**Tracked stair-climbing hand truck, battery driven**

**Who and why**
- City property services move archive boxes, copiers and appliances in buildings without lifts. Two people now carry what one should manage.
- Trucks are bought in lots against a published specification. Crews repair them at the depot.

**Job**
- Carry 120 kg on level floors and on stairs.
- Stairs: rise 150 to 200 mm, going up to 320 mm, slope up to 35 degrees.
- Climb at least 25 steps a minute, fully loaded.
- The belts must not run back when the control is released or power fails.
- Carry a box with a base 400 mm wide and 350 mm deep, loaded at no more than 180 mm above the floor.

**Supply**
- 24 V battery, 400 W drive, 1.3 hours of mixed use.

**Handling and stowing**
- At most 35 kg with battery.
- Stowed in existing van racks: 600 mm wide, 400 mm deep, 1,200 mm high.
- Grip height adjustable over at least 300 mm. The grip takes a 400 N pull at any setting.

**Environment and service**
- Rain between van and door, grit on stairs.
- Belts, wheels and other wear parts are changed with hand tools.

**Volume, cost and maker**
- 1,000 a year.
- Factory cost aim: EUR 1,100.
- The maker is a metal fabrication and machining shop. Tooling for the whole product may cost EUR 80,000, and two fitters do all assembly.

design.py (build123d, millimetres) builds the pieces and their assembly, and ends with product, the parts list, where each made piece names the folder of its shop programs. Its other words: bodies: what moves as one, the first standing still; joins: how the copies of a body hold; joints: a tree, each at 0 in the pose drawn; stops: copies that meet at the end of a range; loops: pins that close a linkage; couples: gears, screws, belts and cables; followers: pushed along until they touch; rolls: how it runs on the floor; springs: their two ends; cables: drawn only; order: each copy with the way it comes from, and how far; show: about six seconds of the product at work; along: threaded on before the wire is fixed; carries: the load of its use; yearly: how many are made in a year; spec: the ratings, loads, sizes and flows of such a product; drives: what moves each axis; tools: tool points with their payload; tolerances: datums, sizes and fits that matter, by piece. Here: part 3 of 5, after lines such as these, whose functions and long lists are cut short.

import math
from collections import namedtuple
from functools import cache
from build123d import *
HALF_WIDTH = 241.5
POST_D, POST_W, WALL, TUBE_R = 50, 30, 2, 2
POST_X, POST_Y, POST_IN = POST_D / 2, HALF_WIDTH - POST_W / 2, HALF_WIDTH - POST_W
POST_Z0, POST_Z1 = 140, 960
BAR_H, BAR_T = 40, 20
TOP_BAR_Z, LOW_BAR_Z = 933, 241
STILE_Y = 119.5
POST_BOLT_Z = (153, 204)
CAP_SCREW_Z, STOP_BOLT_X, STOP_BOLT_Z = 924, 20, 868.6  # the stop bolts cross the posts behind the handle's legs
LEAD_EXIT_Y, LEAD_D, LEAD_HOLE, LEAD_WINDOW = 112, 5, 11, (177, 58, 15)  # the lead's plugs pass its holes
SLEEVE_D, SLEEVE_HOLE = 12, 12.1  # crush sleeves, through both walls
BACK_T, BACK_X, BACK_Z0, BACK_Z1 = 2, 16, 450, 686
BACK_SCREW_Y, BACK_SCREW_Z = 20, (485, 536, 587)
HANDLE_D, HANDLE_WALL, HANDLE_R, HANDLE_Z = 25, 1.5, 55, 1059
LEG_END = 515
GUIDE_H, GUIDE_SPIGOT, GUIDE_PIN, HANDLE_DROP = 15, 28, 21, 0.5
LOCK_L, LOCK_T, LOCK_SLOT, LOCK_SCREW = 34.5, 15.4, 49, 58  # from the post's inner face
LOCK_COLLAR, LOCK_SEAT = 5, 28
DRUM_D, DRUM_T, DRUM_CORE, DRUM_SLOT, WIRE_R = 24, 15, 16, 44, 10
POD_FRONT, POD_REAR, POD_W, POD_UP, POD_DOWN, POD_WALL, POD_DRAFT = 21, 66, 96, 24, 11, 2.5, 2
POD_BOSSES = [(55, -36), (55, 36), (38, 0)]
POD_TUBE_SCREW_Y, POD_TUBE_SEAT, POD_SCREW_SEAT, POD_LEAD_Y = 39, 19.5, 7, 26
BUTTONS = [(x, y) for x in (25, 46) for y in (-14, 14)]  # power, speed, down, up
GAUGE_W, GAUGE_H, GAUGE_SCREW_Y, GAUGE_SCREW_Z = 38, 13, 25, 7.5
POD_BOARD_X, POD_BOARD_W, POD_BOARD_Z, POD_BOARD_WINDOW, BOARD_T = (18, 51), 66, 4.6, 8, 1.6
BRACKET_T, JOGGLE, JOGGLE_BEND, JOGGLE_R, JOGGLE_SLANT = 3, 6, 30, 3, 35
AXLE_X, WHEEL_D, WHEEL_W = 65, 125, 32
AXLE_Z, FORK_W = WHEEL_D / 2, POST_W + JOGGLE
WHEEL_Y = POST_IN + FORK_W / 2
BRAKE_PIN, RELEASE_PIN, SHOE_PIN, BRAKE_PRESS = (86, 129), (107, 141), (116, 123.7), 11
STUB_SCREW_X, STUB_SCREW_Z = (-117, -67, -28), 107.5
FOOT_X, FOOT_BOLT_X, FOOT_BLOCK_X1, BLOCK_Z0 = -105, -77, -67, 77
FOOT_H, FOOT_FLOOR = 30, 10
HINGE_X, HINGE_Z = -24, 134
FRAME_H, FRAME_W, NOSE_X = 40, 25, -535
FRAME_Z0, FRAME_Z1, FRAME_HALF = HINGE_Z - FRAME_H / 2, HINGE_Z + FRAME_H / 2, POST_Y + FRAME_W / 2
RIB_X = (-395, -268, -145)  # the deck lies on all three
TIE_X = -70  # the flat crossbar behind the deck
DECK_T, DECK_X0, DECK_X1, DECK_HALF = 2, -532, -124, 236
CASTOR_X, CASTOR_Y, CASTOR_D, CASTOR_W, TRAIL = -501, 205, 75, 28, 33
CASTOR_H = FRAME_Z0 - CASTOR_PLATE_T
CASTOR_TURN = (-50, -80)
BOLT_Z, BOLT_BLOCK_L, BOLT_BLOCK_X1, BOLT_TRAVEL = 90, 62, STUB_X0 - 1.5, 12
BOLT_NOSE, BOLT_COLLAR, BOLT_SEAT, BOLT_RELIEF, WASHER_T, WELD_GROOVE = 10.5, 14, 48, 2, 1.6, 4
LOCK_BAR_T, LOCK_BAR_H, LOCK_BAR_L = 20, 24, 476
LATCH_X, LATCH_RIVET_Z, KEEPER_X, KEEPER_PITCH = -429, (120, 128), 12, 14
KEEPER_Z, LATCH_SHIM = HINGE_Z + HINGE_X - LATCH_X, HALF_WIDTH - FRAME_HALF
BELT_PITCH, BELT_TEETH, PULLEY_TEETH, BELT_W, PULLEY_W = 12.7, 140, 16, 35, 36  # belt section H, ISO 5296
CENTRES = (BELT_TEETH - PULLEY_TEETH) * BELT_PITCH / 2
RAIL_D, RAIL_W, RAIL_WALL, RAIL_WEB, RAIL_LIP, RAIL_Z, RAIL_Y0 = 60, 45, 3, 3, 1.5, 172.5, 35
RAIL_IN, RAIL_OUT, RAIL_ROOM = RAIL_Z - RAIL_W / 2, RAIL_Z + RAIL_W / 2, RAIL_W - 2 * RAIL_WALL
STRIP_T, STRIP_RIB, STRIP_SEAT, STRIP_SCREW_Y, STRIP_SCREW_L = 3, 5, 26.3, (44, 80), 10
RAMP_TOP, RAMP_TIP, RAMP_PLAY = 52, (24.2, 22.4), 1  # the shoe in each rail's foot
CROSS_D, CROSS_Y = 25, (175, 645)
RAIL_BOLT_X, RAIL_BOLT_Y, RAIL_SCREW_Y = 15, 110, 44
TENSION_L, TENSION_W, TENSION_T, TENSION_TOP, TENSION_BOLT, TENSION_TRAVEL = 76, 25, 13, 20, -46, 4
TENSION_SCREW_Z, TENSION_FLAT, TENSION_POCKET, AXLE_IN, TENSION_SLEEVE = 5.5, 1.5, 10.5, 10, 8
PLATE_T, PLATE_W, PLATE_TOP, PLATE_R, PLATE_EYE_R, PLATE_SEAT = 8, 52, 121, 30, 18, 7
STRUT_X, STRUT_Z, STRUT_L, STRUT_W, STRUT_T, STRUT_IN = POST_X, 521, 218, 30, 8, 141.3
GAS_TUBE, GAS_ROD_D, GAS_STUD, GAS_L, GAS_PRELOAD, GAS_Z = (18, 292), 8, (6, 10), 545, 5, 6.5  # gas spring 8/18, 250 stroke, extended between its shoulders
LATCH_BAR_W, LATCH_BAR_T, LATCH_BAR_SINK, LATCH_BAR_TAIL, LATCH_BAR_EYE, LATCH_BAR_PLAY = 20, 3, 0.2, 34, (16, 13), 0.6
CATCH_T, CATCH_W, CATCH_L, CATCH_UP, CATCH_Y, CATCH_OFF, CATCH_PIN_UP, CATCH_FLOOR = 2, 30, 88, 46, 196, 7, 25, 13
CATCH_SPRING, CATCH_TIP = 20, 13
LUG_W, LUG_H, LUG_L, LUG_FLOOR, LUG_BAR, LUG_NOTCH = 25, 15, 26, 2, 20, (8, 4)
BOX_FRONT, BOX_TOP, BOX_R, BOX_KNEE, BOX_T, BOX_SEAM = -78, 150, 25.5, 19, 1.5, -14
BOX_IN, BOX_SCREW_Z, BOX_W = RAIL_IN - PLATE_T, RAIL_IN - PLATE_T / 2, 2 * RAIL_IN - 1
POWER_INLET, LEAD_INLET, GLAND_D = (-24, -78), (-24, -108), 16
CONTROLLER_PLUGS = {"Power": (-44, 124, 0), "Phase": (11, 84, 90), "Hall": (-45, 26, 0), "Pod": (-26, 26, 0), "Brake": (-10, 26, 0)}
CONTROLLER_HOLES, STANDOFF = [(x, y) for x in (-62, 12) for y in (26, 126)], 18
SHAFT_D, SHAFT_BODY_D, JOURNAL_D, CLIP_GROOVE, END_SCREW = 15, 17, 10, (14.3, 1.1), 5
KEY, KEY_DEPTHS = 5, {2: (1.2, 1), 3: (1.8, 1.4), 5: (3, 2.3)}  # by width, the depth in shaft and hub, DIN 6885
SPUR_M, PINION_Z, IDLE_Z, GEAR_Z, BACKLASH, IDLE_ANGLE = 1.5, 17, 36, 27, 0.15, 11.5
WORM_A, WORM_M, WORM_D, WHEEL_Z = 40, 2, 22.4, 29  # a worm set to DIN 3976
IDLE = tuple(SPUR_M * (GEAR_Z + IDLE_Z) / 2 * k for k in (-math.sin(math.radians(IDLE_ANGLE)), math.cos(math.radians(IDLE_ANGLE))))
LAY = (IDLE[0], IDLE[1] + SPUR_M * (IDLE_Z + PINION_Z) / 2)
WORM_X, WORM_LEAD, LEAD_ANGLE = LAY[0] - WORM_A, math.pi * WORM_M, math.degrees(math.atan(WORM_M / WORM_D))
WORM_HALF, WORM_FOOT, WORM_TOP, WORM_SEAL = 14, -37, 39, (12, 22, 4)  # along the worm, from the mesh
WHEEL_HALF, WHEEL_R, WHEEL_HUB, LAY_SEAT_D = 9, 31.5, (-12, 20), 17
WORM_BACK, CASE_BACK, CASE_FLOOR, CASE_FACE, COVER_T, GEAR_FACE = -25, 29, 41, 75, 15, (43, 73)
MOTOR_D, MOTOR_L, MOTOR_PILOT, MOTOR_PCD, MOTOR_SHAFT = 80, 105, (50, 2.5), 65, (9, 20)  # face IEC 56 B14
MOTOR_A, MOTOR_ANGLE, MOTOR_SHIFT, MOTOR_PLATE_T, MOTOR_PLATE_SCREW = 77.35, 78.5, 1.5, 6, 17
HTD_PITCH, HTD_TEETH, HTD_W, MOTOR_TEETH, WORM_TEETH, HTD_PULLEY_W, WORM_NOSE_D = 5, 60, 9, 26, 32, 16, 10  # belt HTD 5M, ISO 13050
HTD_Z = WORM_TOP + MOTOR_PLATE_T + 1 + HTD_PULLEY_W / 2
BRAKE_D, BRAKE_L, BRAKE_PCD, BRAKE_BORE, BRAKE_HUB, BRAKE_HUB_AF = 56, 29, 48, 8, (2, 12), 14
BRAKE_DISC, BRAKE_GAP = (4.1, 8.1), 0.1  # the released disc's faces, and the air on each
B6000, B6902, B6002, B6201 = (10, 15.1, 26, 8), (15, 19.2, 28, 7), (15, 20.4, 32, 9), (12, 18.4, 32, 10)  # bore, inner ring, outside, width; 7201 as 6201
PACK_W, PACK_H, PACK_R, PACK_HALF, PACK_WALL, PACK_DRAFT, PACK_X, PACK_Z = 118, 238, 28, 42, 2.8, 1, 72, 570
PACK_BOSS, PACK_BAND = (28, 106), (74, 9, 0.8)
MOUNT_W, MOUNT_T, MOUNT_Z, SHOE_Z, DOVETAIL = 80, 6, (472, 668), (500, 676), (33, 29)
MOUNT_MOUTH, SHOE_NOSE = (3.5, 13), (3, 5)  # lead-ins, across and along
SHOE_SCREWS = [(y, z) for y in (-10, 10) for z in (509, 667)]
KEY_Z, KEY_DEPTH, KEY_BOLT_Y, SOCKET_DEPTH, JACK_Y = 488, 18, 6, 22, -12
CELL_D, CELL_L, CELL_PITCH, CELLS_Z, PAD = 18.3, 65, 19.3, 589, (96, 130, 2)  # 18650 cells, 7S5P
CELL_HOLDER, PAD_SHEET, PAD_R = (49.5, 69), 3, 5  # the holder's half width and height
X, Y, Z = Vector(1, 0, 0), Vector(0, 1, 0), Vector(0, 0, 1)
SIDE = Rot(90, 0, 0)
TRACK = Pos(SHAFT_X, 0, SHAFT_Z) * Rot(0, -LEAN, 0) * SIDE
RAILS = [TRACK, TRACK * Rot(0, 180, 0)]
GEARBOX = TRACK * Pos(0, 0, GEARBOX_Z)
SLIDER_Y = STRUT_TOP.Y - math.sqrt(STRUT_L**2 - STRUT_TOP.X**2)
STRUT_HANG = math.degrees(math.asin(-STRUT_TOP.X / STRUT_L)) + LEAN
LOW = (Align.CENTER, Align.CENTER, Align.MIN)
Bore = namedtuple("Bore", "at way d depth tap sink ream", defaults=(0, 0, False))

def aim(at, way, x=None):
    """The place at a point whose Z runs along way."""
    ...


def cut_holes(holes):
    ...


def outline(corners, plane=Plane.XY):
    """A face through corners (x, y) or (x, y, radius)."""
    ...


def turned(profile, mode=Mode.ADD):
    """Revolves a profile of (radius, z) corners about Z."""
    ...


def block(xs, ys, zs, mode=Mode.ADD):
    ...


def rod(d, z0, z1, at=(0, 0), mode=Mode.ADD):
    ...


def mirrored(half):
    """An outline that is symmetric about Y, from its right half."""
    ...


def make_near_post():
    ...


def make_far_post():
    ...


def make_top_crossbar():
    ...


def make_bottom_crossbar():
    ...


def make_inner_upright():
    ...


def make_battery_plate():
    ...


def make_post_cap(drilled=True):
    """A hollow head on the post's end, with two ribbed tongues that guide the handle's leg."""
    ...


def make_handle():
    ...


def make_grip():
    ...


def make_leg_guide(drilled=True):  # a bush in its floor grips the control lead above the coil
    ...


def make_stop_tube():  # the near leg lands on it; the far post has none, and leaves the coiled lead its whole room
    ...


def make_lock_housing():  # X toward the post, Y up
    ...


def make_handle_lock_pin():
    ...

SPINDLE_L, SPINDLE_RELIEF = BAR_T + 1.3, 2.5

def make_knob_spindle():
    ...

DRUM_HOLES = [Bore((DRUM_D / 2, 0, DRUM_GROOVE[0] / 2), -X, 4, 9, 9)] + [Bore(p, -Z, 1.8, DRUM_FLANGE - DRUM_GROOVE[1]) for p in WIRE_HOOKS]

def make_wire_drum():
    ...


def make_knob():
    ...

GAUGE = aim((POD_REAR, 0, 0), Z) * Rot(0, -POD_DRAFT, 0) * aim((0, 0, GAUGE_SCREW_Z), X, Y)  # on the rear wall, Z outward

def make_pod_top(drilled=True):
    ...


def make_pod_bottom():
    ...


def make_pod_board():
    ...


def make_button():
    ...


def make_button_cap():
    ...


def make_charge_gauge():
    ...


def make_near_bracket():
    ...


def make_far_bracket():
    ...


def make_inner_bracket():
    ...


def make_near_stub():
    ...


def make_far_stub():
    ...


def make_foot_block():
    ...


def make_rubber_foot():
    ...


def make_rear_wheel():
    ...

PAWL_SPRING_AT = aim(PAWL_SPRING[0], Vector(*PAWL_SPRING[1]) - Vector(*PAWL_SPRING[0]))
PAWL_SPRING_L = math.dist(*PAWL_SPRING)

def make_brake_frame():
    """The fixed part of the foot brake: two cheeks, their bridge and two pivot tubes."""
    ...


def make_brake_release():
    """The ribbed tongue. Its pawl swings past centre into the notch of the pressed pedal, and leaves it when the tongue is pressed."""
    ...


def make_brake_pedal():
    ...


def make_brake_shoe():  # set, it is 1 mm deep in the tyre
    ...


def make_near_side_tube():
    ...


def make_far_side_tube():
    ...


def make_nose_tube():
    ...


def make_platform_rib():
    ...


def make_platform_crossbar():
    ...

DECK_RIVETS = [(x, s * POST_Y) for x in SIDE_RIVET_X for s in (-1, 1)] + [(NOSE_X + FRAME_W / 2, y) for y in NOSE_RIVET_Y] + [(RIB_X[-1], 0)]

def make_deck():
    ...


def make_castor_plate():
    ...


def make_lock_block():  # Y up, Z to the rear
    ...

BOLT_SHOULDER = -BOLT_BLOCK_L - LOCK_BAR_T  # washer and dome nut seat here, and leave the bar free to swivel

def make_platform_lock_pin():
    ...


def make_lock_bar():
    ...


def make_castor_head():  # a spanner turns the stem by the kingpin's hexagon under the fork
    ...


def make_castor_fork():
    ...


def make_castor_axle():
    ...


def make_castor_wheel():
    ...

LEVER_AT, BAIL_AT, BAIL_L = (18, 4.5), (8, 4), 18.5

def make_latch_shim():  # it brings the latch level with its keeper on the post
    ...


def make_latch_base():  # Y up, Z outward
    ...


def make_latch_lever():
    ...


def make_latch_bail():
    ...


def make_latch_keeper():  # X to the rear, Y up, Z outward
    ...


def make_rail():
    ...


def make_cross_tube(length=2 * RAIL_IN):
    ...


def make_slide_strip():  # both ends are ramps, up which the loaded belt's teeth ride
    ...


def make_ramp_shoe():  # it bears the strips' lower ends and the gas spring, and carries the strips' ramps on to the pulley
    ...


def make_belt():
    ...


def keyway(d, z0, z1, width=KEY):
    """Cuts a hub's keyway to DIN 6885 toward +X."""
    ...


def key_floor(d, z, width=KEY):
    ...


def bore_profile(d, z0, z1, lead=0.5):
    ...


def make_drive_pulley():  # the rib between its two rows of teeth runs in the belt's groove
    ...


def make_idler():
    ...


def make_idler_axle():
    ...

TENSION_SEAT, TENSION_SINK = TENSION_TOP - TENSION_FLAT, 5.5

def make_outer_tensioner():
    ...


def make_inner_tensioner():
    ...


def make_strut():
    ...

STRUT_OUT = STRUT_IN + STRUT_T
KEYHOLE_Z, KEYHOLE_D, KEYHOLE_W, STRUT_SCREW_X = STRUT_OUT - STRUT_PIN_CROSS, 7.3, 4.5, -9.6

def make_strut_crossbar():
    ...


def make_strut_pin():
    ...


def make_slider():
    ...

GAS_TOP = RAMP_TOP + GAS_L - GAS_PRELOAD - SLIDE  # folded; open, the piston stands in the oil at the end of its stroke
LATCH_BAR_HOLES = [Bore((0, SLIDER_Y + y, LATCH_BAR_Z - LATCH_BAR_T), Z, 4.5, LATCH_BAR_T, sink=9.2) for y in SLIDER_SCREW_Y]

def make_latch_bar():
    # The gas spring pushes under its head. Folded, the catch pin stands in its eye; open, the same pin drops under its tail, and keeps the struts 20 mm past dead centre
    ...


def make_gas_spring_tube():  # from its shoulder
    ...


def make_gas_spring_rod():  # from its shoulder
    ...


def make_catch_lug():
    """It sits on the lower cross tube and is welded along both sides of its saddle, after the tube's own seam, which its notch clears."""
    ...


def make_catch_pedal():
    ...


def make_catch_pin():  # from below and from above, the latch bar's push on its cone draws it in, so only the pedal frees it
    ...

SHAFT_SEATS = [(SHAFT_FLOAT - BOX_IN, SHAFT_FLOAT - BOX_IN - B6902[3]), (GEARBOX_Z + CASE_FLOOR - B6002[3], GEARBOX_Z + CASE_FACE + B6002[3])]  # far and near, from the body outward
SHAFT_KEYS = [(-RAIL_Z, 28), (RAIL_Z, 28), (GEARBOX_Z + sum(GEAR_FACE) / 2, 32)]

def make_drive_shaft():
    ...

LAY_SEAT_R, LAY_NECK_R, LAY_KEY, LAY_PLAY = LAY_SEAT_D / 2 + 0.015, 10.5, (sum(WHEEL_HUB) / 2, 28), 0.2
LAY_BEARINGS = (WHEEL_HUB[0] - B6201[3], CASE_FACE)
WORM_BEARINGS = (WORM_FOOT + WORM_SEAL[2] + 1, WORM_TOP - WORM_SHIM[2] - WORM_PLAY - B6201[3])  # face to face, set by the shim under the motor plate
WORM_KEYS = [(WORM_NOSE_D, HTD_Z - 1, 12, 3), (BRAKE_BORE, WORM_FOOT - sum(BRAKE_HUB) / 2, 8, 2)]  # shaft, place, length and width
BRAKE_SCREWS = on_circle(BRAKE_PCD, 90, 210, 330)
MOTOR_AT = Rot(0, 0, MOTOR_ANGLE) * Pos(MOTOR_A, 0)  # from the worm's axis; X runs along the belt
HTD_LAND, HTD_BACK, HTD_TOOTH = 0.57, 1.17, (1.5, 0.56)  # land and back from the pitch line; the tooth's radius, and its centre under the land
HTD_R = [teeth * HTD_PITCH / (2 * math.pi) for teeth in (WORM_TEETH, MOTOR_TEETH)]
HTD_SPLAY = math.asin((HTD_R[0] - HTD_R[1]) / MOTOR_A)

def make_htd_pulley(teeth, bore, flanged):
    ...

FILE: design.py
def make_motor_pulley():
    return make_htd_pulley(MOTOR_TEETH, MOTOR_SHAFT[0], True)


def make_worm_pulley():
    return make_htd_pulley(WORM_TEETH, WORM_NOSE_D, False)


def htd_point(s, inward):
    """The point s along the belt's pitch line, from the far side of the worm's pulley, and so far inside it. The motor lies on +X."""
    lap = math.pi / 2 + HTD_SPLAY
    hand, s = (1, s) if s <= HTD_TEETH * HTD_PITCH / 2 else (-1, HTD_TEETH * HTD_PITCH - s)
    run = min(max(s - lap * HTD_R[0], 0), MOTOR_A * math.cos(HTD_SPLAY))
    past = s - lap * HTD_R[0] - run
    centre, r, turn, run = (MOTOR_A, HTD_R[1], lap + past / HTD_R[1], 0) if past > 1e-9 else (0, HTD_R[0], lap + past / HTD_R[0], run)
    return centre - (r - inward) * math.cos(turn) + run * math.sin(turn), hand * ((r - inward) * math.sin(turn) + run * math.cos(turn))


def make_motor_belt():
    def band(inward):
        with BuildSketch() as loop:
            Circle(HTD_R[0] - inward)
            with Locations((MOTOR_A, 0)):
                Circle(HTD_R[1] - inward)
            normals = [Vector(math.sin(HTD_SPLAY), s * math.cos(HTD_SPLAY)) for s in (1, -1)]
            add(outline([tuple(p)[:2] for p in (normals[0] * (HTD_R[0] - inward), *[X * MOTOR_A + k * (HTD_R[1] - inward) for k in normals], normals[1] * (HTD_R[0] - inward))]))
        return loop.sketch

    with BuildPart() as belt:
        extrude(band(-HTD_BACK), HTD_W / 2, both=True)
        extrude(band(HTD_LAND), HTD_W / 2, both=True, mode=Mode.SUBTRACT)
        with Locations(*[htd_point(k * HTD_PITCH, HTD_LAND + HTD_TOOTH[1]) for k in range(HTD_TEETH)]):
            Cylinder(HTD_TOOTH[0], HTD_W)
    return belt.part


def make_motor_brake():
    front, back = BRAKE_DISC[0] - BRAKE_GAP, BRAKE_DISC[1] + BRAKE_GAP
    with BuildPart() as brake:
        turned([(11, 0), (BRAKE_D / 2, 0), (BRAKE_D / 2, BRAKE_L, 1), (9, BRAKE_L), (9, back), (20, back), (20, front), (11, front)])
        cut_holes([Bore((*p, BRAKE_L), -Z, 3.2, BRAKE_L) for p in BRAKE_SCREWS])
    return brake.part


def make_brake_disc():  # it slides on its hub, so the worm's thrust never reaches the lining
    with BuildPart() as disc:
        rod(39, *BRAKE_DISC)
        hexagon(BRAKE_HUB_AF + 0.1, *BRAKE_DISC, Mode.SUBTRACT)
    return disc.part


def make_brake_hub():
    with BuildPart() as hub:
        hexagon(BRAKE_HUB_AF, *BRAKE_HUB)
        turned([(0, BRAKE_HUB[1]), *bore_profile(BRAKE_BORE, *BRAKE_HUB, 0.3), (0, BRAKE_HUB[0])], Mode.SUBTRACT)
        keyway(BRAKE_BORE, *BRAKE_HUB, WORM_KEYS[1][3])
    return hub.part


def make_worm_seal():
    bore, outside, width = WORM_SEAL
    with BuildPart() as seal:
        turned([(bore / 2, 0), (outside / 2, 0), (outside / 2, width), (outside / 2 - 1.2, width), (outside / 2 - 1.2, 1.2), (bore / 2 + 1.5, 1.2), (bore / 2 + 1.5, width - 0.5), (bore / 2, width - 0.5)])
    return seal.part


# ================================================================ Battery: X across, Y up, Z out of the parting plane
def pack_body(inset=0):
    with BuildPart() as body:
        with BuildSketch():
            RectangleRounded(PACK_W - 2 * inset, PACK_H - 2 * inset, PACK_R - inset)
        extrude(amount=PACK_HALF - inset, taper=PACK_DRAFT)
        fillet(body.edges().group_by(Axis.Z)[-1], 5 - inset)
    return body.part


PACK_SEAT = PACK_HALF - 3.5
PACK_SCREWS = {"rear": [(s * PACK_BOSS[0], PACK_BOSS[1]) for s in (-1, 1)], "front": [(s * PACK_BOSS[0], -PACK_BOSS[1]) for s in (-1, 1)]}


def pack_wall(x, y, depth):
    """The place on a shell's drafted side or bottom wall, Z outward."""
    out = X * math.copysign(1, x) if abs(x) == PACK_W / 2 else -Y
    slope = math.tan(math.radians(PACK_DRAFT))
    return aim(Vector(x, y, depth) - out * depth * slope, out + Z * slope, out.cross(Z))


KEY_PLACE, JACK_PLACE, SOCKET_PLACE = pack_wall(-PACK_W / 2, KEY_Z - PACK_Z, KEY_DEPTH), pack_wall(-JACK_Y, -PACK_H / 2, KEY_DEPTH), pack_wall(0, -PACK_H / 2, SOCKET_DEPTH)
PACK_HOLES = {half: [Bore(p.position, -Plane(p).z_dir, d, PACK_WALL + 0.1) for p, d in places] for half, places in (("front", ((KEY_PLACE, 16.2), (JACK_PLACE, 8.2))), ("rear", ((SOCKET_PLACE, 16.2),)))}


def pack_skin(half):
    with BuildPart() as skin:
        add(pack_body())
        if half == "rear":  # the wedge over the socket
            extrude(outline(mirrored([(13, 5.5 - PACK_H / 2), (1.5, 36 - PACK_H / 2)]), Plane.XY.offset(PACK_HALF - 0.5)), 1.7, taper=25)
            wide, high, proud = PACK_BAND  # the raised band along its top
            extrude(outline(mirrored([(wide / 2, PACK_H / 2 - 2 - high, 1), (wide / 2, PACK_H / 2 - 2, 1)]), Plane.XY.offset(PACK_HALF - 2)), 2 + proud, taper=5)
        with Locations(*[(*p, PACK_SEAT) for p in PACK_SCREWS[half]]):
            Cone(3.8, 4.05, 5, align=LOW, mode=Mode.SUBTRACT)
    return skin.part


def make_pack_shell(half, drilled=True):
    other = "front" if half == "rear" else "rear"
    with BuildPart() as shell:
        add(pack_skin(half))
        add(pack_body(PACK_WALL), mode=Mode.SUBTRACT)
        pillar = [(2.3, 0), (4, 0), (4.4, PACK_SEAT - 2.5), (5.9, PACK_SEAT - 2), (6.1, PACK_HALF - 1), (4.1, PACK_HALF - 1), (3.8, PACK_SEAT), (1.9, PACK_SEAT)]
        pillar = revolve(outline(pillar, Plane.XZ), Axis.Z, mode=Mode.PRIVATE)
        pilot = revolve(outline([(0, 0), (2.1, 0), (2, 10), (1.45, 11), (1.2, PACK_HALF - PACK_WALL), (0, PACK_HALF - PACK_WALL)], Plane.XZ), Axis.Z, mode=Mode.PRIVATE)
        with Locations(*PACK_SCREWS[half]):
            add(pillar)
        with Locations(*PACK_SCREWS[other]):
            Cone(3.3, 3.7, PACK_HALF - 1, align=LOW)
            add(pilot, mode=Mode.SUBTRACT)
        for grow, taper, mode in ((1.8, 1, Mode.ADD), (0.2, -1, Mode.SUBTRACT)):  # the nest of the cell pack
            nest = outline(mirrored([(CELL_HOLDER[0] + grow, s * (CELL_HOLDER[1] + grow), grow + 0.3) for s in (-1, 1)]), Plane((0, CELLS_Z - PACK_Z, PACK_HALF - PACK_WALL)))
            extrude(nest, 8, dir=-Z, taper=taper, mode=mode)
        lip = 1.2 if half == "front" else 1.35  # the front shell's lip sits in the rear one's rebate
        with BuildSketch():
            RectangleRounded(PACK_W - 2 * (PACK_WALL - lip), PACK_H - 2 * (PACK_WALL - lip), PACK_R - PACK_WALL + lip)
            inner = PACK_WALL + (0.5 if half == "rear" else 0)
            RectangleRounded(PACK_W - 2 * inner, PACK_H - 2 * inner, PACK_R - inner, mode=Mode.SUBTRACT)
        extrude(amount=-2.2 if half == "front" else 2.5, mode=Mode.ADD if half == "front" else Mode.SUBTRACT)
        if half == "front":
            for (y, z), d in [(p, 4.5) for p in SHOE_SCREWS] + [((KEY_BOLT_Y, KEY_Z), 7)]:
                rod(d, PACK_HALF - PACK_WALL, PACK_HALF, (-y, z - PACK_Z), Mode.SUBTRACT)
        if drilled:
            cut_holes(PACK_HOLES[half])
    return shell.part


def make_battery_front():
    return make_pack_shell("front")


def make_battery_rear():
    return make_pack_shell("rear")


MOUNT_X, SHOE_X = BACK_X + BACK_T, PACK_X - PACK_HALF
MOUNT_SECTION = [(x, s * y) for s in (-1, 1) for x, y in ((0, MOUNT_W / 2), (11.6, MOUNT_W / 2), (11.6, DOVETAIL[1]), (10.4, DOVETAIL[1]), (MOUNT_T, DOVETAIL[0]))[::-s]]
SHOE_SECTION = [(x, s * y) for s in (-1, 1) for x, y in ((-5.8, BACK_SCREW_Y - 5), (-4.6, BACK_SCREW_Y - 4), (-4.6, BACK_SCREW_Y + 4), (-5.8, BACK_SCREW_Y + 5), (-5.8, DOVETAIL[0] - 0.7), (-1.8, DOVETAIL[1] - 0.4), (0, DOVETAIL[1] - 0.4))[::-s]]
SHOE_STOP = (-10, SHOE_Z[0] - 2)
MOUNT_HOLES = [Bore((0, BACK_SCREW_Y, z), X, 6, MOUNT_T, MOUNT_T) for z in BACK_SCREW_Z] + [Bore((0, *SHOE_STOP), X, 4, MOUNT_T), Bore((0, KEY_BOLT_Y, KEY_Z), X, 7, MOUNT_T)]
SHOE_PIN_AT = (0, MOUNT_Z[1] + 4)  # a pin in the shoe's upper end keeps it from going in upside down
SHOE_HOLES = [Bore((0, *p), -X, 4, 5.8, 5.8) for p in SHOE_SCREWS] + [Bore((0, *SHOE_PIN_AT), -X, 4, 5.8)]
MOUNT_FLARE = [(DOVETAIL[1], MOUNT_Z[1] - MOUNT_MOUTH[1]), (DOVETAIL[0] + MOUNT_MOUTH[0], MOUNT_Z[1])]
SHOE_TAPER = [(DOVETAIL[0] - 0.7 - SHOE_NOSE[0], SHOE_Z[0]), (DOVETAIL[0] - 0.7, SHOE_Z[0] + SHOE_NOSE[1])]


def make_battery_mount():
    with BuildPart() as mount:
        extrude(outline(MOUNT_SECTION, Plane.XY.offset(MOUNT_Z[0])), MOUNT_Z[1] - MOUNT_Z[0])
        extrude(outline(mirrored(MOUNT_FLARE), Plane.YZ.offset(MOUNT_T)), MOUNT_T, mode=Mode.SUBTRACT)
        cut_holes(MOUNT_HOLES)
    return mount.part


def make_battery_shoe():
    with BuildPart() as shoe:
        extrude(outline(SHOE_SECTION, Plane.XY.offset(SHOE_Z[0])), SHOE_Z[1] - SHOE_Z[0])
        extrude(outline(mirrored(SHOE_TAPER + [(DOVETAIL[0], SHOE_Z[1])]), Plane.YZ), MOUNT_T, both=True, mode=Mode.INTERSECT)
        cut_holes(SHOE_HOLES)
    return shoe.part


CELLS_HALF = PACK_HALF - PACK_WALL - PAD[2]


def make_cell_pack():
    with BuildPart() as pack:
        with GridLocations(CELL_PITCH, CELL_PITCH, 5, 7):
            Cylinder(CELL_D / 2, CELL_L)
        for s in (-1, 1):
            block(*[(-h, h) for h in CELL_HOLDER], (s * (CELLS_HALF - 9), s * CELLS_HALF))
    return pack.part


def make_protection_board():
    with BuildPart() as board:
        block((CELL_HOLDER[0], CELL_HOLDER[0] + BOARD_T), (-55, 55), (-30, 30))
        block((CELL_HOLDER[0] + BOARD_T, 54), (-45, 5), (-22, 22))
    return board.part


def make_cell_pad():
    with BuildPart() as pad:
        with BuildSketch():
            RectangleRounded(*PAD[:2], PAD_R)
        extrude(amount=PAD_SHEET)
    return pad.part


def panel_barrel(d, flange, proud, length):
    """A threaded barrel through the battery's wall, with its flange."""
    turned([(0, proud), (flange / 2 - 0.6, proud), (flange / 2, proud - 0.6), (flange / 2, 0), (d / 2, 0), (d / 2, -length), (0, -length)])


def make_key_switch():
    with BuildPart() as lock:
        panel_barrel(16, 21, 3, 59)
        block((-3.6, 3.6), (-1.1, 1.1), (-12, 3), Mode.SUBTRACT)
        add(KEY_PLACE.inverse() * Solid.make_cylinder(3.05, 30, Plane((-KEY_BOLT_Y, KEY_Z - PACK_Z, KEY_DEPTH - 7))), mode=Mode.SUBTRACT)
    return lock.part


def make_key_bolt():
    with BuildPart() as bolt:
        rod(6, KEY_DEPTH + 3, PACK_HALF + 10)
    return bolt.part


def make_key():
    """The key, with its spare on a ring; X points down."""
    with BuildPart() as key:
        block((-3.5, 3.5), (-1, 1), (-12, 8))
        extrude(outline([(-6, 6, 2), (6, 6, 2), (11, 18, 6), (8, 28, 5), (-8, 28, 5), (-11, 18, 6)], Plane.XZ), 2.5, both=True)
        with Locations((14, 0, 23)):
            Torus(14, 0.9)
        extrude(outline([(26, 15, 5), (26, 31, 5), (39, 35, 7), (58, 28, 3), (58, 18, 3), (39, 11, 7)], Plane.XZ), 2.5, both=True)
        extrude(outline([(57, 19.5), (57, 26.5), (84, 22), (89, 18), (84, 15.5)], Plane.XZ), 1, both=True)
    return key.part


def make_power_socket():
    with BuildPart() as socket:
        panel_barrel(16, 19, 2, 14)
        rod(15, 2, 9)
    return socket.part


def make_power_plug():
    with BuildPart() as plug:
        turned([(7.5, 2.5), (9.2, 2.5), (9.2, 12), (7.4, 12), (7.4, 14), (8.3, 14), (8.3, 17), (7, 18), (6, 27), (6, 32), (3.5, 32), (3.5, 20), (0, 20), (0, 9), (7.5, 9)])
    return plug.part


def make_charge_socket():
    with BuildPart() as socket:
        panel_barrel(8, 11, 2, 14)
        rod(5.7, -7, 2, mode=Mode.SUBTRACT)
    return socket.part


# ================================================================ Standard parts
HEADS = {  # diameter and height of the head
    "ISO7380": {4: (7.6, 2.2), 5: (9.5, 2.75), 6: (10.5, 3.3), 8: (14, 4.4), 10: (17.5, 5.5)},
    "ISO7045": {2: (4, 1.6), 3: (5.6, 2.4), 4: (8, 3.1), 5: (9.5, 3.7)},
    "ISO4762": {4: (7, 4), 5: (8.5, 5), 6: (10, 6)},
    "ISO10642": {4: (8.96, 2.48), 5: (11.2, 3.1), 6: (13.44, 3.72)},
    "ISO4017": {6: (10, 4)},
    "TAPPING": {2.9: (5.5, 2.4), 3.5: (6.7, 2.9)},
    "ISO4026": {4: (4, 0)},
}
ACROSS_FLATS = {5: 8, 6: 10, 8: 13}


def hexagon(across, z0, z1, mode=Mode.ADD):
    with BuildSketch(Plane.XY.offset(z0)) as sketch:
        RegularPolygon(across / 2, 6, major_radius=False)
    extrude(sketch.sketch, z1 - z0, mode=mode)


def make_screw(kind, d, length):
    (head, high), r = HEADS[kind][d], d / 2
    tip = [(0, -length), (0.1 * d, -length), (r, 0.8 * d - length)] if kind == "TAPPING" else [(0, -length), (0.8 * r, -length), (r, 0.1 * d - length)]
    crown = {"ISO7380": [(r, 0), (head / 2, 0), (head / 2, 0.15 * high), (0.36 * head, 0.85 * high, 0.3 * head), (0.2 * head, high)], "ISO4762": [(r, 0), (head / 2, 0), (head / 2, high, 0.1 * d)],
             "ISO10642": [(r, -high), (head / 2, 0)], "ISO4017": [(r, 0)], "ISO4026": [(r, 0)]}.get(kind, [(r, 0), (head / 2, 0), (head / 2, high, 0.6 * high)])
    top = crown[-1][1]
    with BuildPart() as screw:
        turned(tip + crown + [(0, top)])
        if kind == "ISO4017":
            hexagon(head, 0, high)
        elif kind in ("ISO7045", "TAPPING"):
            for a, b in ((0.28 * head, 0.06 * head), (0.06 * head, 0.28 * head)):
                block((-a, a), (-b, b), (0.45 * high, high), Mode.SUBTRACT)
        else:
            hexagon({"ISO4762": 0.8, "ISO4026": 0.5}.get(kind, 0.62) * d, top - 0.36 * d, top, Mode.SUBTRACT)
    return screw.part


def make_lock_nut(d):
    body, high = {5: (4.7, 6.2), 6: (5.2, 7), 8: (6.8, 9.2)}[d]
    with BuildPart() as nut:
        hexagon(ACROSS_FLATS[d], 0, body)
        with Locations((0, 0, body)):
            Cone(0.47 * ACROSS_FLATS[d], 0.4 * ACROSS_FLATS[d], high - body, align=LOW)
        rod(d, 0, high, mode=Mode.SUBTRACT)
    return nut.part


def make_dome_nut():
    with BuildPart() as nut:
        hexagon(13, 0, 6.4)
        turned([(0, 6.4), (6.15, 6.4), (6.15, 16, 6), (0, 16)])
        rod(8, 0, 9.6, mode=Mode.SUBTRACT)
    return nut.part


def make_thin_nut(d, across, high=2.5):
    with BuildPart() as nut:
        hexagon(across, 0, high)
        rod(d, 0, high, mode=Mode.SUBTRACT)
    return nut.part


def make_ring(bore, outside, length):
    """A spacer, shim, hollow pin or the room of a coil spring."""
    with BuildPart() as ring:
        rod(outside, 0, length)
        if bore:
            rod(bore, 0, length, mode=Mode.SUBTRACT)
    return ring.part


# Blind rivets: diameter, head, rim, crown, bulb and mandrel
RIVET_4, RIVET_3 = (4, 8.4, 0.59, 1.7, 5.8, 2.45), (3, 6.3, 0.45, 1.3, 4.3, 2)


def make_blind_rivet_body(size, grip):
    d, head, rim, crown, bulb, mandrel = size
    with BuildPart() as body:
        with BuildSketch(Plane.XZ):
            with BuildLine():
                Polyline((head / 2, rim), (head / 2, 0), (d / 2, 0), (d / 2, -grip))
                Spline((d / 2, -grip), (bulb / 2, -grip - 0.4 * d), (0.54 * d, -grip - d), tangents=((1, 0), (-0.2, -1)))
                Polyline((0.54 * d, -grip - d), (mandrel / 2, -grip - d), (mandrel / 2, crown))
                ThreePointArc((mandrel / 2, crown), (0.32 * head, rim + 0.72 * (crown - rim)), (head / 2, rim))
            make_face()
        revolve(axis=Axis.Z)
    return body.part


def make_blind_rivet_mandrel(size, grip):
    d, crown, stem = size[0], size[3], size[5]
    with BuildPart() as mandrel:
        rod(stem, -grip - d, 0.3 * crown)
        rod(0.92 * d, -grip - 1.4 * d, -grip - d)
        fillet(mandrel.edges().group_by(Axis.Z)[0], 0.25 * d)
    return mandrel.part


def make_rivet_nut(d):
    body, head, high, length, thread, neck = {4: (5.9, 9, 1, 11, 4.5, 4.7), 8: (10.9, 16, 1.5, 18, 8, 9)}[d]
    with BuildPart() as nut:
        rod(head, 0, high)
        rod(body, high - length, 0)
        chamfer(nut.faces().sort_by(Axis.Z)[0].edges(), 0.4)
        with Locations((0, 0, (high - length) / 2 - 0.3)):
            with PolarLocations(body / 2, 24):
                Box(0.3, 0.06 * body, length - high - 0.6, mode=Mode.SUBTRACT)
        rod(d, -length, high, mode=Mode.SUBTRACT)
        rod(neck, high - length + thread, high, mode=Mode.SUBTRACT)
    return nut.part


def make_bearing_ring(size, outer):
    bore, ring, outside, width = size
    a, b = (ring / 2 + 0.05, outside / 2) if outer else (bore / 2, ring / 2)
    seal = [(b - 2.2, width), (b - 2.2, width - 0.4), (a, width - 0.4), (a, 0.4), (b - 2.2, 0.4), (b - 2.2, 0)]
    with BuildPart() as race:
        turned([(b - 0.3, 0), (b, 0.3), (b, width - 0.3), (b - 0.3, width), *seal] if outer else [(a, 0), (b, 0), (b, width), (a, width)])
    return race.part


def make_thrust_ring(outer):
    """An angular contact bearing, whose inner ring bears toward +Z."""
    bore, ring, outside, width = B6201
    b, race = outside / 2, [(ring / 2 + 1.3 + 0.05 * outer, z) for z in (0.4 * outer, 0.35 * width)] + [(ring / 2 - 0.5 + 0.05 * outer, z) for z in (0.65 * width, width - 0.4 * outer)]
    rest = [(b - 2.2, width - 0.4), (b - 2.2, width), (b - 0.3, width), (b, width - 0.3), (b, 0.3), (b - 0.3, 0), (b - 2.2, 0), (b - 2.2, 0.4)] if outer else [(bore / 2, width), (bore / 2, 0)]
    with BuildPart() as thrust:
        turned(race + rest)
    return thrust.part


def make_dowel(d, length):
    with BuildPart() as dowel:
        rod(d, 0, length)
        chamfer(dowel.edges().filter_by(GeomType.CIRCLE), 0.1 * d)
    return dowel.part


def make_pull_dowel(d, length):  # a puller screws into the end at z = 0
    with BuildPart() as dowel:
        add(make_dowel(d, length))
        cut_holes([Bore((0, 0, 0), Z, 5, 12, 8)])
    return dowel.part


def make_parallel_key(length, width=KEY):  # on a shaft's +X side, its back at x = 0
    with BuildPart() as key:
        with BuildSketch(Plane((0, 0, 0), x_dir=Z, z_dir=X)):
            SlotOverall(length, width)
        extrude(amount=width)
    return key.part


def make_circlip():
    inner, lug, back, eye, wide, gap = CLIP_GROOVE[0] / 2, 3.6, 2.2, 1.7, 3.4, 3.3
    across = (gap + wide) / 2
    with BuildPart() as clip:
        with BuildSketch() as flat:
            with Locations((0, 0.2 * back)):
                Circle(inner + 0.8 * back)
            with Locations((-across, -0.6 * inner), (across, -0.6 * inner)):
                Rectangle(wide, inner + lug, align=(Align.CENTER, Align.MAX))
            Circle(inner + lug, mode=Mode.INTERSECT)
            Circle(inner, mode=Mode.SUBTRACT)
            Rectangle(gap, inner + 2 * lug, align=(Align.CENTER, Align.MAX), mode=Mode.SUBTRACT)
            fillet(flat.vertices(), 0.15 * back)
            with Locations(*[(s * across, -math.sqrt((inner + lug - eye) ** 2 - across**2)) for s in (-1, 1)]):
                Circle(eye / 2, mode=Mode.SUBTRACT)
        extrude(amount=1)
    return clip.part


def make_standoff():
    with BuildPart() as standoff:
        hexagon(5.5, 0, STANDOFF)
        rod(3, -6, 0)
        rod(3, STANDOFF - 8, STANDOFF, mode=Mode.SUBTRACT)
    return standoff.part


def make_cable_bush(hole, bore, sheet):
    r = hole / 2
    with BuildPart() as bush:
        turned([(bore / 2, 4), (r + 1.5, 4, 2), (r + 1.5, 0), (r, 0), (r, -sheet), (r + 0.6, -sheet), (r - 0.4, -sheet - 3), (bore / 2, -sheet - 3)])
    return bush.part


def make_cable_gland(cable):
    """Body, sealing ring and dome nut, tightened on the cable; the panel lies under z = 0."""
    r = GLAND_D / 2
    with BuildPart() as gland:
        turned([(0, -7), (r - 0.7, -7), (r, -6.3), (r, 0), (9.5, 0), (9.5, 1), (9.1, 1), (9.1, 23, 3), (0, 23)])
        for z0, z1 in ((1, 5.5), (6.5, 14.5)):
            hexagon(19, z0, z1)
        rod(cable, 0, 23, mode=Mode.SUBTRACT)
        rod(10.8, -7, 5.5, mode=Mode.SUBTRACT)
    return gland.part


def make_board_plug(length, width, high):
    """A keyed header with its plug pushed home."""
    with BuildPart() as plug:
        Box(length, width, 0.7 * high, align=LOW)
        Box(length - 1.6, width - 1.6, high, align=LOW)
    return plug.part


# Coil springs: wire, outside diameter, active coils, free and fitted length
LOCK_SPRING = (0.7, 8.2, 9, 31, LOCK_SEAT - LOCK_COLLAR)
BOLT_SPRING = (1, 13, 8, 44, BOLT_SEAT - BOLT_COLLAR)
CATCH_SPRING_SIZE = (1.1, 8.4, 6, 22, CATCH_FLOOR + LUG_H / 2 - LUG_FLOOR)
PAWL_SPRING_SIZE = (0.6, 5, 11, 14, round(PAWL_SPRING_L, 2))


def make_spring(size):
    return make_ring(size[1] - 2 * size[0], size[1], size[4])


def make_handle_lock_spring():
    return make_spring(LOCK_SPRING)


def make_platform_lock_spring():
    return make_spring(BOLT_SPRING)


def make_catch_spring():
    return make_spring(CATCH_SPRING_SIZE)


def make_brake_spring():
    return make_spring(PAWL_SPRING_SIZE)


# ================================================================ Places
BOTH = (-1, 1)
POD = Pos(POST_X, 0, HANDLE_Z)
BATTERY_REAR, BATTERY_FRONT = aim((PACK_X, 0, PACK_Z), X, Y), aim((PACK_X, 0, PACK_Z), -X, -Y)
CELLS = aim((PACK_X, 0, CELLS_Z), X, Y)
LOCKS = [aim((POST_X, s * POST_IN, TOP_BAR_Z), Y * s, -Z) for s in BOTH]  # Z toward the post
LOCK_NUTS = [aim((POST_X, s * (POST_IN - LOCK_SCREW), TOP_BAR_Z - BAR_H / 2), -Z) for s in BOTH]
SPINDLE_AT = aim((POST_X - BAR_T / 2 - 0.3, 0, TOP_BAR_Z), X, -Z)
DRUM_AT = aim((POST_X - DRUM_T / 2, 0, TOP_BAR_Z), X, -Z)
BOLTS = [aim((BOLT_BLOCK_X1, s * POST_Y, BOLT_Z), X, Y) for s in BOTH]
CASTORS = [Pos(CASTOR_X, s * CASTOR_Y, CASTOR_H) * Rot(0, 0, turn) for s, turn in zip(BOTH, CASTOR_TURN)]
CASTOR_HUBS = [c * Pos(TRAIL, 0, CASTOR_D / 2 - CASTOR_H) * SIDE for c in CASTORS]
FORKS = [Pos(0, s * WHEEL_Y, 0) * SIDE for s in BOTH]
LATCH = Pos(LATCH_X, -HALF_WIDTH, HINGE_Z) * SIDE
KEEPER = Pos(KEEPER_X, -HALF_WIDTH, KEEPER_Z) * SIDE
CAP_SCREWS, STOP_BOLTS = [aim((POST_D, s * POST_Y, CAP_SCREW_Z), X) for s in BOTH], [(POST_X + STOP_BOLT_X, STOP_BOLT_Z)]
KEEPER_RIVETS, LATCH_RIVETS = [KEEPER * Pos(0, s * KEEPER_PITCH / 2, 1) for s in BOTH], [LATCH * Pos(0, z - HINGE_Z, 1) for z in LATCH_RIVET_Z]
STRUTS = Pos(STRUT_X, 0, STRUT_Z) * SIDE * Rot(0, 0, STRUT_HANG)
STRUT_BAR = STRUTS * Pos(0, -STRUT_L, 0)
FAR_RAIL = RAILS[1] * Pos(0, 0, RAIL_Z)
GAS_FOOT, GAS_HEAD = FAR_RAIL * aim((0, RAMP_TOP, GAS_Z), Y), FAR_RAIL * aim((0, GAS_TOP, GAS_Z), -Y)
STRIPS = [r * Pos(0, 0, RAIL_Z) * Rot(0, turn, 0) * Pos(STRIP_SEAT, 0, 0) for r in RAILS for turn in (0, 180)]
IDLERS = [r * Pos(0, CENTRES, RAIL_Z) for r in RAILS]
TENSIONERS = [i * Rot(0, turn, 0) * Pos(0, 0, RAIL_W / 2) for turn in (0, 180) for i in IDLERS]  # outer, outer, inner, inner
CATCH = RAILS[1] * aim((0, CATCH_Y, RAIL_IN - CATCH_OFF), Y, Z)
BUTTON_PLACES, POD_BOARD = [POD * Pos(*p, POD_UP) for p in BUTTONS], POD * Pos(0, 0, POD_BOARD_Z) * Rot(180, 0, 0)


def meshed(turn, way, teeth, mate):
    """The turn of a gear that lies toward way of one that stands at turn."""
    return way + 180 + ((way - turn) * teeth - 180) / mate


IDLE_TURN = meshed(0, 90 + IDLE_ANGLE, GEAR_Z, IDLE_Z)
WORM_TURN = MOTOR_ANGLE + 360 / WORM_TEETH * round(((meshed(IDLE_TURN, 90, IDLE_Z, PINION_Z) - 180) * WHEEL_Z - MOTOR_ANGLE) * WORM_TEETH / 360)  # its pulley in step with the belt
IDLE_AT, LAYSHAFT = GEARBOX * Pos(*IDLE, 0), GEARBOX * Pos(*LAY, 0) * Rot(0, 0, 180 + WORM_TURN / WHEEL_Z)
WORM_AXIS = GEARBOX * aim((WORM_X, LAY[1], 0), Y, X)
WORM_AT, MOTOR_PLATE = WORM_AXIS * Rot(0, 0, WORM_TURN), WORM_AXIS * Pos(0, 0, WORM_TOP)
MOTOR, BRAKE_FACE = MOTOR_PLATE * MOTOR_AT, Pos(0, 0, WORM_FOOT) * Rot(180, 0, 0)
PULLEYS = [(WORM_AT * Pos(0, 0, HTD_Z), WORM_NOSE_D), (MOTOR * Pos(0, 0, HTD_Z - WORM_TOP), MOTOR_SHAFT[0])]
BOARD = TRACK * Pos(0, 0, STANDOFF - BOX_IN)

LID = TRACK * aim((0, BOX_TOP, 0), Y, X)
GLANDS = [LID * aim((x, -z, 0), -Z, Y) for x, z in (POWER_INLET, LEAD_INLET)]  # their domes stand inside the box
COIL_ENDS = [aim((POST_X, POST_IN, LOW_BAR_Z), -Y), aim((POST_X, POST_Y, LEG_END - WALL), -Z)]
LEAD_EXIT = aim((POST_X + BAR_T / 2, LEAD_EXIT_Y, LOW_BAR_Z + 8), X)
SMALL_BEARINGS = [r * Pos(0, 0, RAIL_OUT + PLATE_SEAT - B6000[3]) for r in RAILS] + [i * Pos(0, 0, z) for i in IDLERS for z in (-PULLEY_W / 2, PULLEY_W / 2 - B6000[3])]
LARGE_BEARING = TRACK * Pos(0, 0, SHAFT_SEATS[0][1])
SHAFT_BEARINGS = [GEARBOX * Pos(0, 0, z) for z in (CASE_FLOOR - B6002[3], CASE_FACE)]
GEAR_BEARINGS = [LAYSHAFT * Pos(0, 0, z) for z in LAY_BEARINGS] + [IDLE_AT * Pos(0, 0, z) for z in (GEAR_FACE[0], GEAR_FACE[1] - B6201[3])]
THRUST_BEARINGS = [WORM_AXIS * aim((0, 0, WORM_BEARINGS[0] + B6201[3]), -Z), WORM_AXIS * Pos(0, 0, WORM_BEARINGS[1])]
CORNER_BOLTS = [(POST_X, z) for z in POST_BOLT_Z] + [(HINGE_X, HINGE_Z)]
FORK_OUT, BRACKET_IN = HALF_WIDTH + JOGGLE + BRACKET_T, POST_IN - BRACKET_T
PLUG_SIZES = {"Power": (15.5, 8, 24), "Phase": (21, 8, 24), "Hall": (17.4, 5.8, 11), "Pod": (10.75, 4.25, 7.3), "Brake": (7.4, 5.8, 11)}
POD_PLUG_SIZE, GAUGE_PLUG_SIZE = (10.75, 7.2, 4.25), (5.75, 7.2, 4.25)


def plug_at(frame, x, y, turn, z=BOARD_T):
    return frame * Pos(x, y, z) * Rot(0, 0, turn)


def copies(shape, places):
    return [place * shape for place in places]


def sideways(points, y, inward=False):
    """Places at (x, z) on both sides at y from the middle, the near ones first, Z outward."""
    return [aim((x, s * y, z), Y * (-s if inward else s), X) for s in BOTH for x, z in points]


def on_rails(points, z, inward=False):
    return [r * aim((x, y, z), -Z if inward else Z, X) for r in RAILS for x, y in points]


if __name__ == "__main__":
    bolt_points, screw_points = [[(s * RAIL_BOLT_X, y) for s in BOTH] for y in (RAIL_BOLT_Y, RAIL_SCREW_Y)]
    stub_points = [(x, STUB_SCREW_Z) for x in STUB_SCREW_X]
    plugs = {name: plug_at(BOARD, *CONTROLLER_PLUGS[name]) * make_board_plug(*size) for name, size in PLUG_SIZES.items()}
    assembly = Compound(children=[
        Pos(POST_X, -POST_Y, 0) * make_near_post(),  # Near post-1
        Pos(POST_X, POST_Y, 0) * make_far_post(),  # Far post-1
        Pos(POST_X, 0, TOP_BAR_Z) * make_top_crossbar(),  # Top crossbar-1
        Pos(POST_X, 0, LOW_BAR_Z) * make_bottom_crossbar(),  # Bottom crossbar-1
        *copies(make_inner_upright(), [Pos(POST_X, s * STILE_Y, 0) * Rot(0, 0, 90 + 90 * s) for s in BOTH]),  # Inner upright
        aim((BACK_X, 0, 0), X, Y) * make_battery_plate(),  # Battery plate-1
        *copies(make_rivet_nut(8), sideways([(STRUT_X, STRUT_Z)], STILE_Y + BAR_H / 2)),  # Rivet nut
        *copies(make_rivet_nut(4), LOCK_NUTS),  # Lock rivet nut
        *copies(make_post_cap(), [Pos(POST_X, s * POST_Y, POST_Z1) for s in BOTH]),  # Post cap
        *copies(make_screw("ISO7045", 3, 8), CAP_SCREWS),  # Cap screw
        *copies(make_screw("ISO7380", 5, 40), sideways(STOP_BOLTS, HALF_WIDTH)),  # Stop bolt
        *copies(make_lock_nut(5), sideways(STOP_BOLTS, POST_IN, True)),  # Stop nut
        Pos(POST_X, -POST_Y, 0) * make_stop_tube(),  # Stop tube-1
        Pos(POST_X, 0, 0) * make_handle(),  # Handle-1
        *copies(make_grip(), [Pos(POST_X, 0, 0) * Rot(0, 0, turn) for turn in (0, 180)]),  # Grip
        *copies(make_leg_guide(), [Pos(POST_X, s * POST_Y, LEG_END) for s in BOTH]),  # Leg guide
        *copies(make_ring(2.4, 4, 24), [aim((POST_X - 12, s * POST_Y, LEG_END + GUIDE_PIN), X) for s in BOTH]),  # Spring pin
        POD * make_pod_top(),  # Pod top-1
        POD * Rot(180, 0, 0) * make_pod_bottom(),  # Pod bottom-1
        POD_BOARD * make_pod_board(),  # Pod board-1
        BUTTON_PLACES[0] * make_button(),  # Power button-1
        BUTTON_PLACES[0] * make_button_cap(),  # Power button cap-1
        *copies(make_button(), BUTTON_PLACES[1:]),  # Button
        *copies(make_button_cap(), BUTTON_PLACES[1:]),  # Button cap
        *copies(make_thin_nut(12, 14, 3), [p * aim((0, 0, -POD_WALL), -Z, X) for p in BUTTON_PLACES]),  # Button nut
        POD * GAUGE * make_charge_gauge(),  # Charge gauge-1
        *copies(make_screw("ISO7045", 2, 6), [POD * GAUGE * Pos(s * GAUGE_SCREW_Y, 0, 0) for s in BOTH]),  # Gauge screw
        *copies(make_screw("TAPPING", 2.9, 16), [POD * aim((*p, -POD_SCREW_SEAT), -Z) for p in POD_BOSSES]),  # Pod screw
        *copies(make_screw("TAPPING", 2.9, 13), [POD * aim((0, s * POD_TUBE_SCREW_Y, -POD_TUBE_SEAT), -Z) for s in BOTH]),  # Pod tube screw
        *copies(make_lock_housing(), [aim((POST_X, s * POST_IN, TOP_BAR_Z), X * s, Y * s) for s in BOTH]),  # Lock housing
        *copies(make_handle_lock_pin(), LOCKS),  # Handle lock pin
        *copies(make_handle_lock_spring(), [p * Pos(0, 0, -LOCK_SEAT) for p in LOCKS]),  # Handle lock spring
        SPINDLE_AT * make_knob_spindle(),  # Knob spindle-1
        DRUM_AT * make_wire_drum(),  # Wire drum-1
        DRUM_AT * aim(DRUM_HOLES[0].at, X) * make_screw("ISO4026", 4, 8),  # Drum set screw-1
        SPINDLE_AT * Pos(0, 0, SPINDLE_L) * make_knob(),  # Knob-1
        Pos(0, -HALF_WIDTH, 0) * SIDE * make_near_bracket(),  # Near bracket-1
        Pos(0, HALF_WIDTH, 0) * SIDE * make_far_bracket(),  # Far bracket-1
        *copies(make_inner_bracket(), [Pos(0, y, 0) * SIDE for y in (-BRACKET_IN, POST_IN)]),  # Inner bracket
        *copies(make_ring(8.4, SLEEVE_D, POST_W), sideways(CORNER_BOLTS[:2], POST_IN)),  # Post sleeve
        *copies(make_ring(8.4, SLEEVE_D, POST_W - 2 * WALL), sideways(CORNER_BOLTS[2:], POST_IN + WALL)),  # Corner sleeve
        *copies(make_screw("ISO7380", 8, 50), sideways(CORNER_BOLTS, HALF_WIDTH + BRACKET_T)),  # Corner bolt
        *copies(make_lock_nut(8), sideways(CORNER_BOLTS, BRACKET_IN, True) + on_rails(bolt_points, BOX_IN, True)[2:]),  # M8 nut
        Pos(0, -POST_Y, 0) * make_near_stub(),  # Near stub-1
        Pos(0, POST_Y, 0) * make_far_stub(),  # Far stub-1
        *copies(make_screw("ISO7045", 5, 12), sideways(stub_points, HALF_WIDTH + BRACKET_T) + sideways(stub_points, BRACKET_IN, True)),  # Stub screw
        *copies(make_foot_block(), [Pos(0, s * POST_Y, 0) for s in BOTH]),  # Foot block
        *copies(make_rubber_foot(), [Pos(FOOT_X, s * POST_Y, BLOCK_Z0) for s in BOTH]),  # Rubber foot
        *copies(make_screw("ISO4762", 6, 45), [aim((FOOT_X, s * POST_Y, BLOCK_Z0 - FOOT_FLOOR), -Z) for s in BOTH]),  # Foot screw
        *copies(make_screw("ISO4017", 6, 35), [aim((FOOT_BOLT_X, s * POST_Y, BLOCK_Z0), -Z) for s in BOTH]),  # Foot block bolt
        *copies(make_rear_wheel(), [f * Pos(AXLE_X, AXLE_Z, 0) for f in FORKS]),  # Rear wheel
        *copies(make_ring(10.2, 15, FORK_W), [f * Pos(AXLE_X, AXLE_Z, -FORK_W / 2) for f in FORKS]),  # Wheel sleeve
        *copies(make_screw("ISO7380", 10, 60), sideways([(AXLE_X, AXLE_Z)], FORK_OUT)),  # Axle bolt
        *copies(make_brake_frame(), FORKS),  # Brake frame
        *copies(make_brake_release(), FORKS),  # Brake release
        *copies(make_brake_spring(), [f * PAWL_SPRING_AT for f in FORKS]),  # Brake spring
        *copies(make_brake_pedal(), FORKS),  # Brake pedal
        *copies(make_brake_shoe(), FORKS),  # Brake shoe
        *copies(make_screw("ISO7380", 6, 45), sideways([BRAKE_PIN, RELEASE_PIN], FORK_OUT)),  # Brake screw
        *copies(make_thin_nut(6, 10, 3), sideways([BRAKE_PIN, RELEASE_PIN], BRACKET_IN, True)),  # Brake nut
        KEEPER * make_latch_keeper(),  # Latch keeper-1
        *copies(make_blind_rivet_body(RIVET_3, WALL + 1), KEEPER_RIVETS),  # Latch rivet
        *copies(make_blind_rivet_mandrel(RIVET_3, WALL + 1), KEEPER_RIVETS),  # Latch rivet mandrel
        Pos(0, -POST_Y, HINGE_Z) * make_near_side_tube(),  # Near side tube-1
        Pos(0, POST_Y, HINGE_Z) * make_far_side_tube(),  # Far side tube-1
        Pos(NOSE_X + FRAME_W / 2, 0, HINGE_Z) * make_nose_tube(),  # Nose tube-1
        *copies(make_platform_rib(), [Pos(x, 0, HINGE_Z) for x in RIB_X]),  # Platform rib
        Pos(TIE_X, 0, FRAME_Z1 - BAR_T / 2) * make_platform_crossbar(),  # Platform crossbar-1
        *copies(make_castor_plate(), [Pos(CASTOR_X, s * CASTOR_Y, CASTOR_H) * Rot(0, 0, -45 - 45 * s) for s in BOTH]),  # Castor plate
        *copies(make_lock_block(), BOLTS),  # Lock block
        Pos(0, 0, FRAME_Z1) * make_deck(),  # Deck-1
        *copies(make_blind_rivet_body(RIVET_4, WALL + DECK_T), [Pos(*p, FRAME_Z1 + DECK_T) for p in DECK_RIVETS]),  # Deck rivet
        *copies(make_blind_rivet_mandrel(RIVET_4, WALL + DECK_T), [Pos(*p, FRAME_Z1 + DECK_T) for p in DECK_RIVETS]),  # Deck rivet mandrel
        *copies(make_castor_head(), CASTORS),  # Castor head
        *copies(make_castor_fork(), CASTORS),  # Castor fork
        *copies(make_castor_axle(), CASTOR_HUBS),  # Castor axle
        *copies(make_castor_wheel(), CASTOR_HUBS),  # Castor wheel
        *copies(make_platform_lock_pin(), BOLTS),  # Platform lock pin
        *copies(make_platform_lock_spring(), [p * Pos(0, 0, -BOLT_SEAT) for p in BOLTS]),  # Platform lock spring
        aim((BOLT_BLOCK_X1 - BOLT_BLOCK_L - LOCK_BAR_T, 0, BOLT_Z), X, Y) * make_lock_bar(),  # Lock bar-1
        *copies(make_ring(8.4, 16, WASHER_T), [p * aim((0, 0, BOLT_SHOULDER), -Z) for p in BOLTS]),  # Lock bar washer
        *copies(make_dome_nut(), [p * aim((0, 0, BOLT_SHOULDER - WASHER_T), -Z) for p in BOLTS]),  # Dome nut
        LATCH * Pos(0, 0, -LATCH_SHIM) * make_latch_shim(),  # Latch shim-1
        *copies(make_blind_rivet_body(RIVET_3, WALL + LATCH_SHIM + 1), LATCH_RIVETS),  # Latch base rivet
        *copies(make_blind_rivet_mandrel(RIVET_3, WALL + LATCH_SHIM + 1), LATCH_RIVETS),  # Latch base rivet mandrel
        LATCH * make_latch_base(),  # Latch base-1
        LATCH * make_latch_lever(),  # Latch lever-1
        LATCH * Pos(0, *BAIL_AT) * Rot(-2, 0, 0) * make_latch_bail(),  # Latch bail-1
        *copies(make_rail(), [r * Pos(0, 0, RAIL_Z) for r in RAILS]),  # Rail
        *copies(make_cross_tube(), [TRACK * Pos(0, y, 0) for y in CROSS_Y]),  # Cross tube
        RAILS[1] * Pos(0, CATCH_Y, RAIL_IN) * make_catch_lug(),  # Catch lug-1
        *copies(make_ramp_shoe(), on_rails([(0, 0)], RAIL_Z)),  # Ramp shoe
        *copies(make_slide_strip(), STRIPS),  # Slide strip
        *copies(make_screw("ISO4026", 4, STRIP_SCREW_L), [p * aim((STRIP_T - 0.3, y, 0), X) for p in STRIPS for y in STRIP_SCREW_Y]),  # Strip screw
        *copies(make_slider(), on_rails([(0, SLIDER_Y)], RAIL_Z)),  # Slider
        FAR_RAIL * make_latch_bar(),  # Latch bar-1
        *copies(make_screw("ISO10642", 4, 12), [FAR_RAIL * aim(Vector(*h.at) + Z * 0.1, -Z) for h in LATCH_BAR_HOLES]),  # Latch bar screw
        GAS_FOOT * make_gas_spring_rod(),  # Gas spring rod-1
        GAS_HEAD * make_gas_spring_tube(),  # Gas spring tube-1
        GAS_HEAD * aim((0, 0, -LATCH_BAR_T), -Z) * make_lock_nut(GAS_STUD[0]),  # Gas spring nut-1
        *copies(make_strut(), [STRUTS * Pos(0, 0, z) for z in (STRUT_IN, -STRUT_OUT)]),  # Strut
        STRUT_BAR * make_strut_crossbar(),  # Strut crossbar-1
        *copies(make_strut_pin(), [STRUT_BAR * Rot(turn, 0, 0) * Pos(0, 0, STRUT_OUT) for turn in (0, 180)]),  # Strut pin
        *copies(make_screw("ISO4762", 4, 10), [STRUT_BAR * aim((STRUT_SCREW_X, 0, -s * KEYHOLE_Z), -X) for s in BOTH]),  # Strut pin screw
        *copies(make_ring(8.4, 12, STRUT_T + 0.6), sideways([(STRUT_X, STRUT_Z)], STRUT_IN - 0.3)),  # Strut sleeve
        *copies(make_screw("ISO7380", 8, 30), sideways([(STRUT_X, STRUT_Z)], STRUT_OUT + 0.3)),  # Pivot screw
        CATCH * make_catch_pedal(),  # Catch pedal-1
        CATCH * aim((CATCH_OFF, 0, CATCH_PIN_UP), X) * make_catch_pin(),  # Catch pin-1
        CATCH * aim((CATCH_OFF - CATCH_T, 0, CATCH_PIN_UP), -X) * make_screw("ISO7380", 4, 8),  # Catch pin screw-1
        CATCH * Pos(CATCH_OFF - CATCH_SPRING, 0, LUG_FLOOR - LUG_H / 2) * make_catch_spring(),  # Catch spring-1
        TRACK * aim((-CATCH_W / 2 - 0.2, CATCH_Y, CATCH_OFF - RAIL_IN), -X) * make_screw("ISO7380", 5, 40),  # Catch bolt-1
        TRACK * aim((CATCH_W / 2 + 0.2, CATCH_Y, CATCH_OFF - RAIL_IN), X, Y) * make_lock_nut(5),  # Catch nut-1
        *copies(make_idler(), IDLERS),  # Idler
        *copies(make_idler_axle(), IDLERS),  # Idler axle
        *copies(make_ring(10.1, 14, 1.2), [i * Pos(0, 0, z) for i in IDLERS for z in (-PULLEY_W / 2 - 1.2, PULLEY_W / 2)]),  # Idler shim
        *copies(make_outer_tensioner(), TENSIONERS[:2]),  # Outer tensioner
        *copies(make_inner_tensioner(), TENSIONERS[2:]),  # Inner tensioner
        *copies(make_screw("ISO4762", 5, 25), [t * aim((0, TENSION_SEAT, TENSION_SCREW_Z), Y) for t in TENSIONERS]),  # Tension screw
        *copies(make_screw("ISO4762", 5, 65), [t * Pos(0, TENSION_BOLT, TENSION_T - TENSION_SINK) for t in TENSIONERS[:2]]),  # Tensioner bolt
        *copies(make_belt(), [TRACK * Pos(0, 0, -s * RAIL_Z) for s in BOTH]),  # Track belt
        *copies(make_drive_pulley(), [TRACK * Pos(0, 0, -s * RAIL_Z) for s in BOTH]),  # Drive pulley
        TRACK * make_drive_shaft(),  # Drive shaft-1
        *copies(make_parallel_key(SHAFT_KEYS[0][1]), [TRACK * key_floor(SHAFT_D, -s * RAIL_Z) for s in BOTH] + [LAYSHAFT * key_floor(LAY_SEAT_D, LAY_KEY[0])]),  # Pulley key
        TRACK * key_floor(SHAFT_D, SHAFT_KEYS[2][0]) * make_parallel_key(SHAFT_KEYS[2][1]),  # Gear key-1
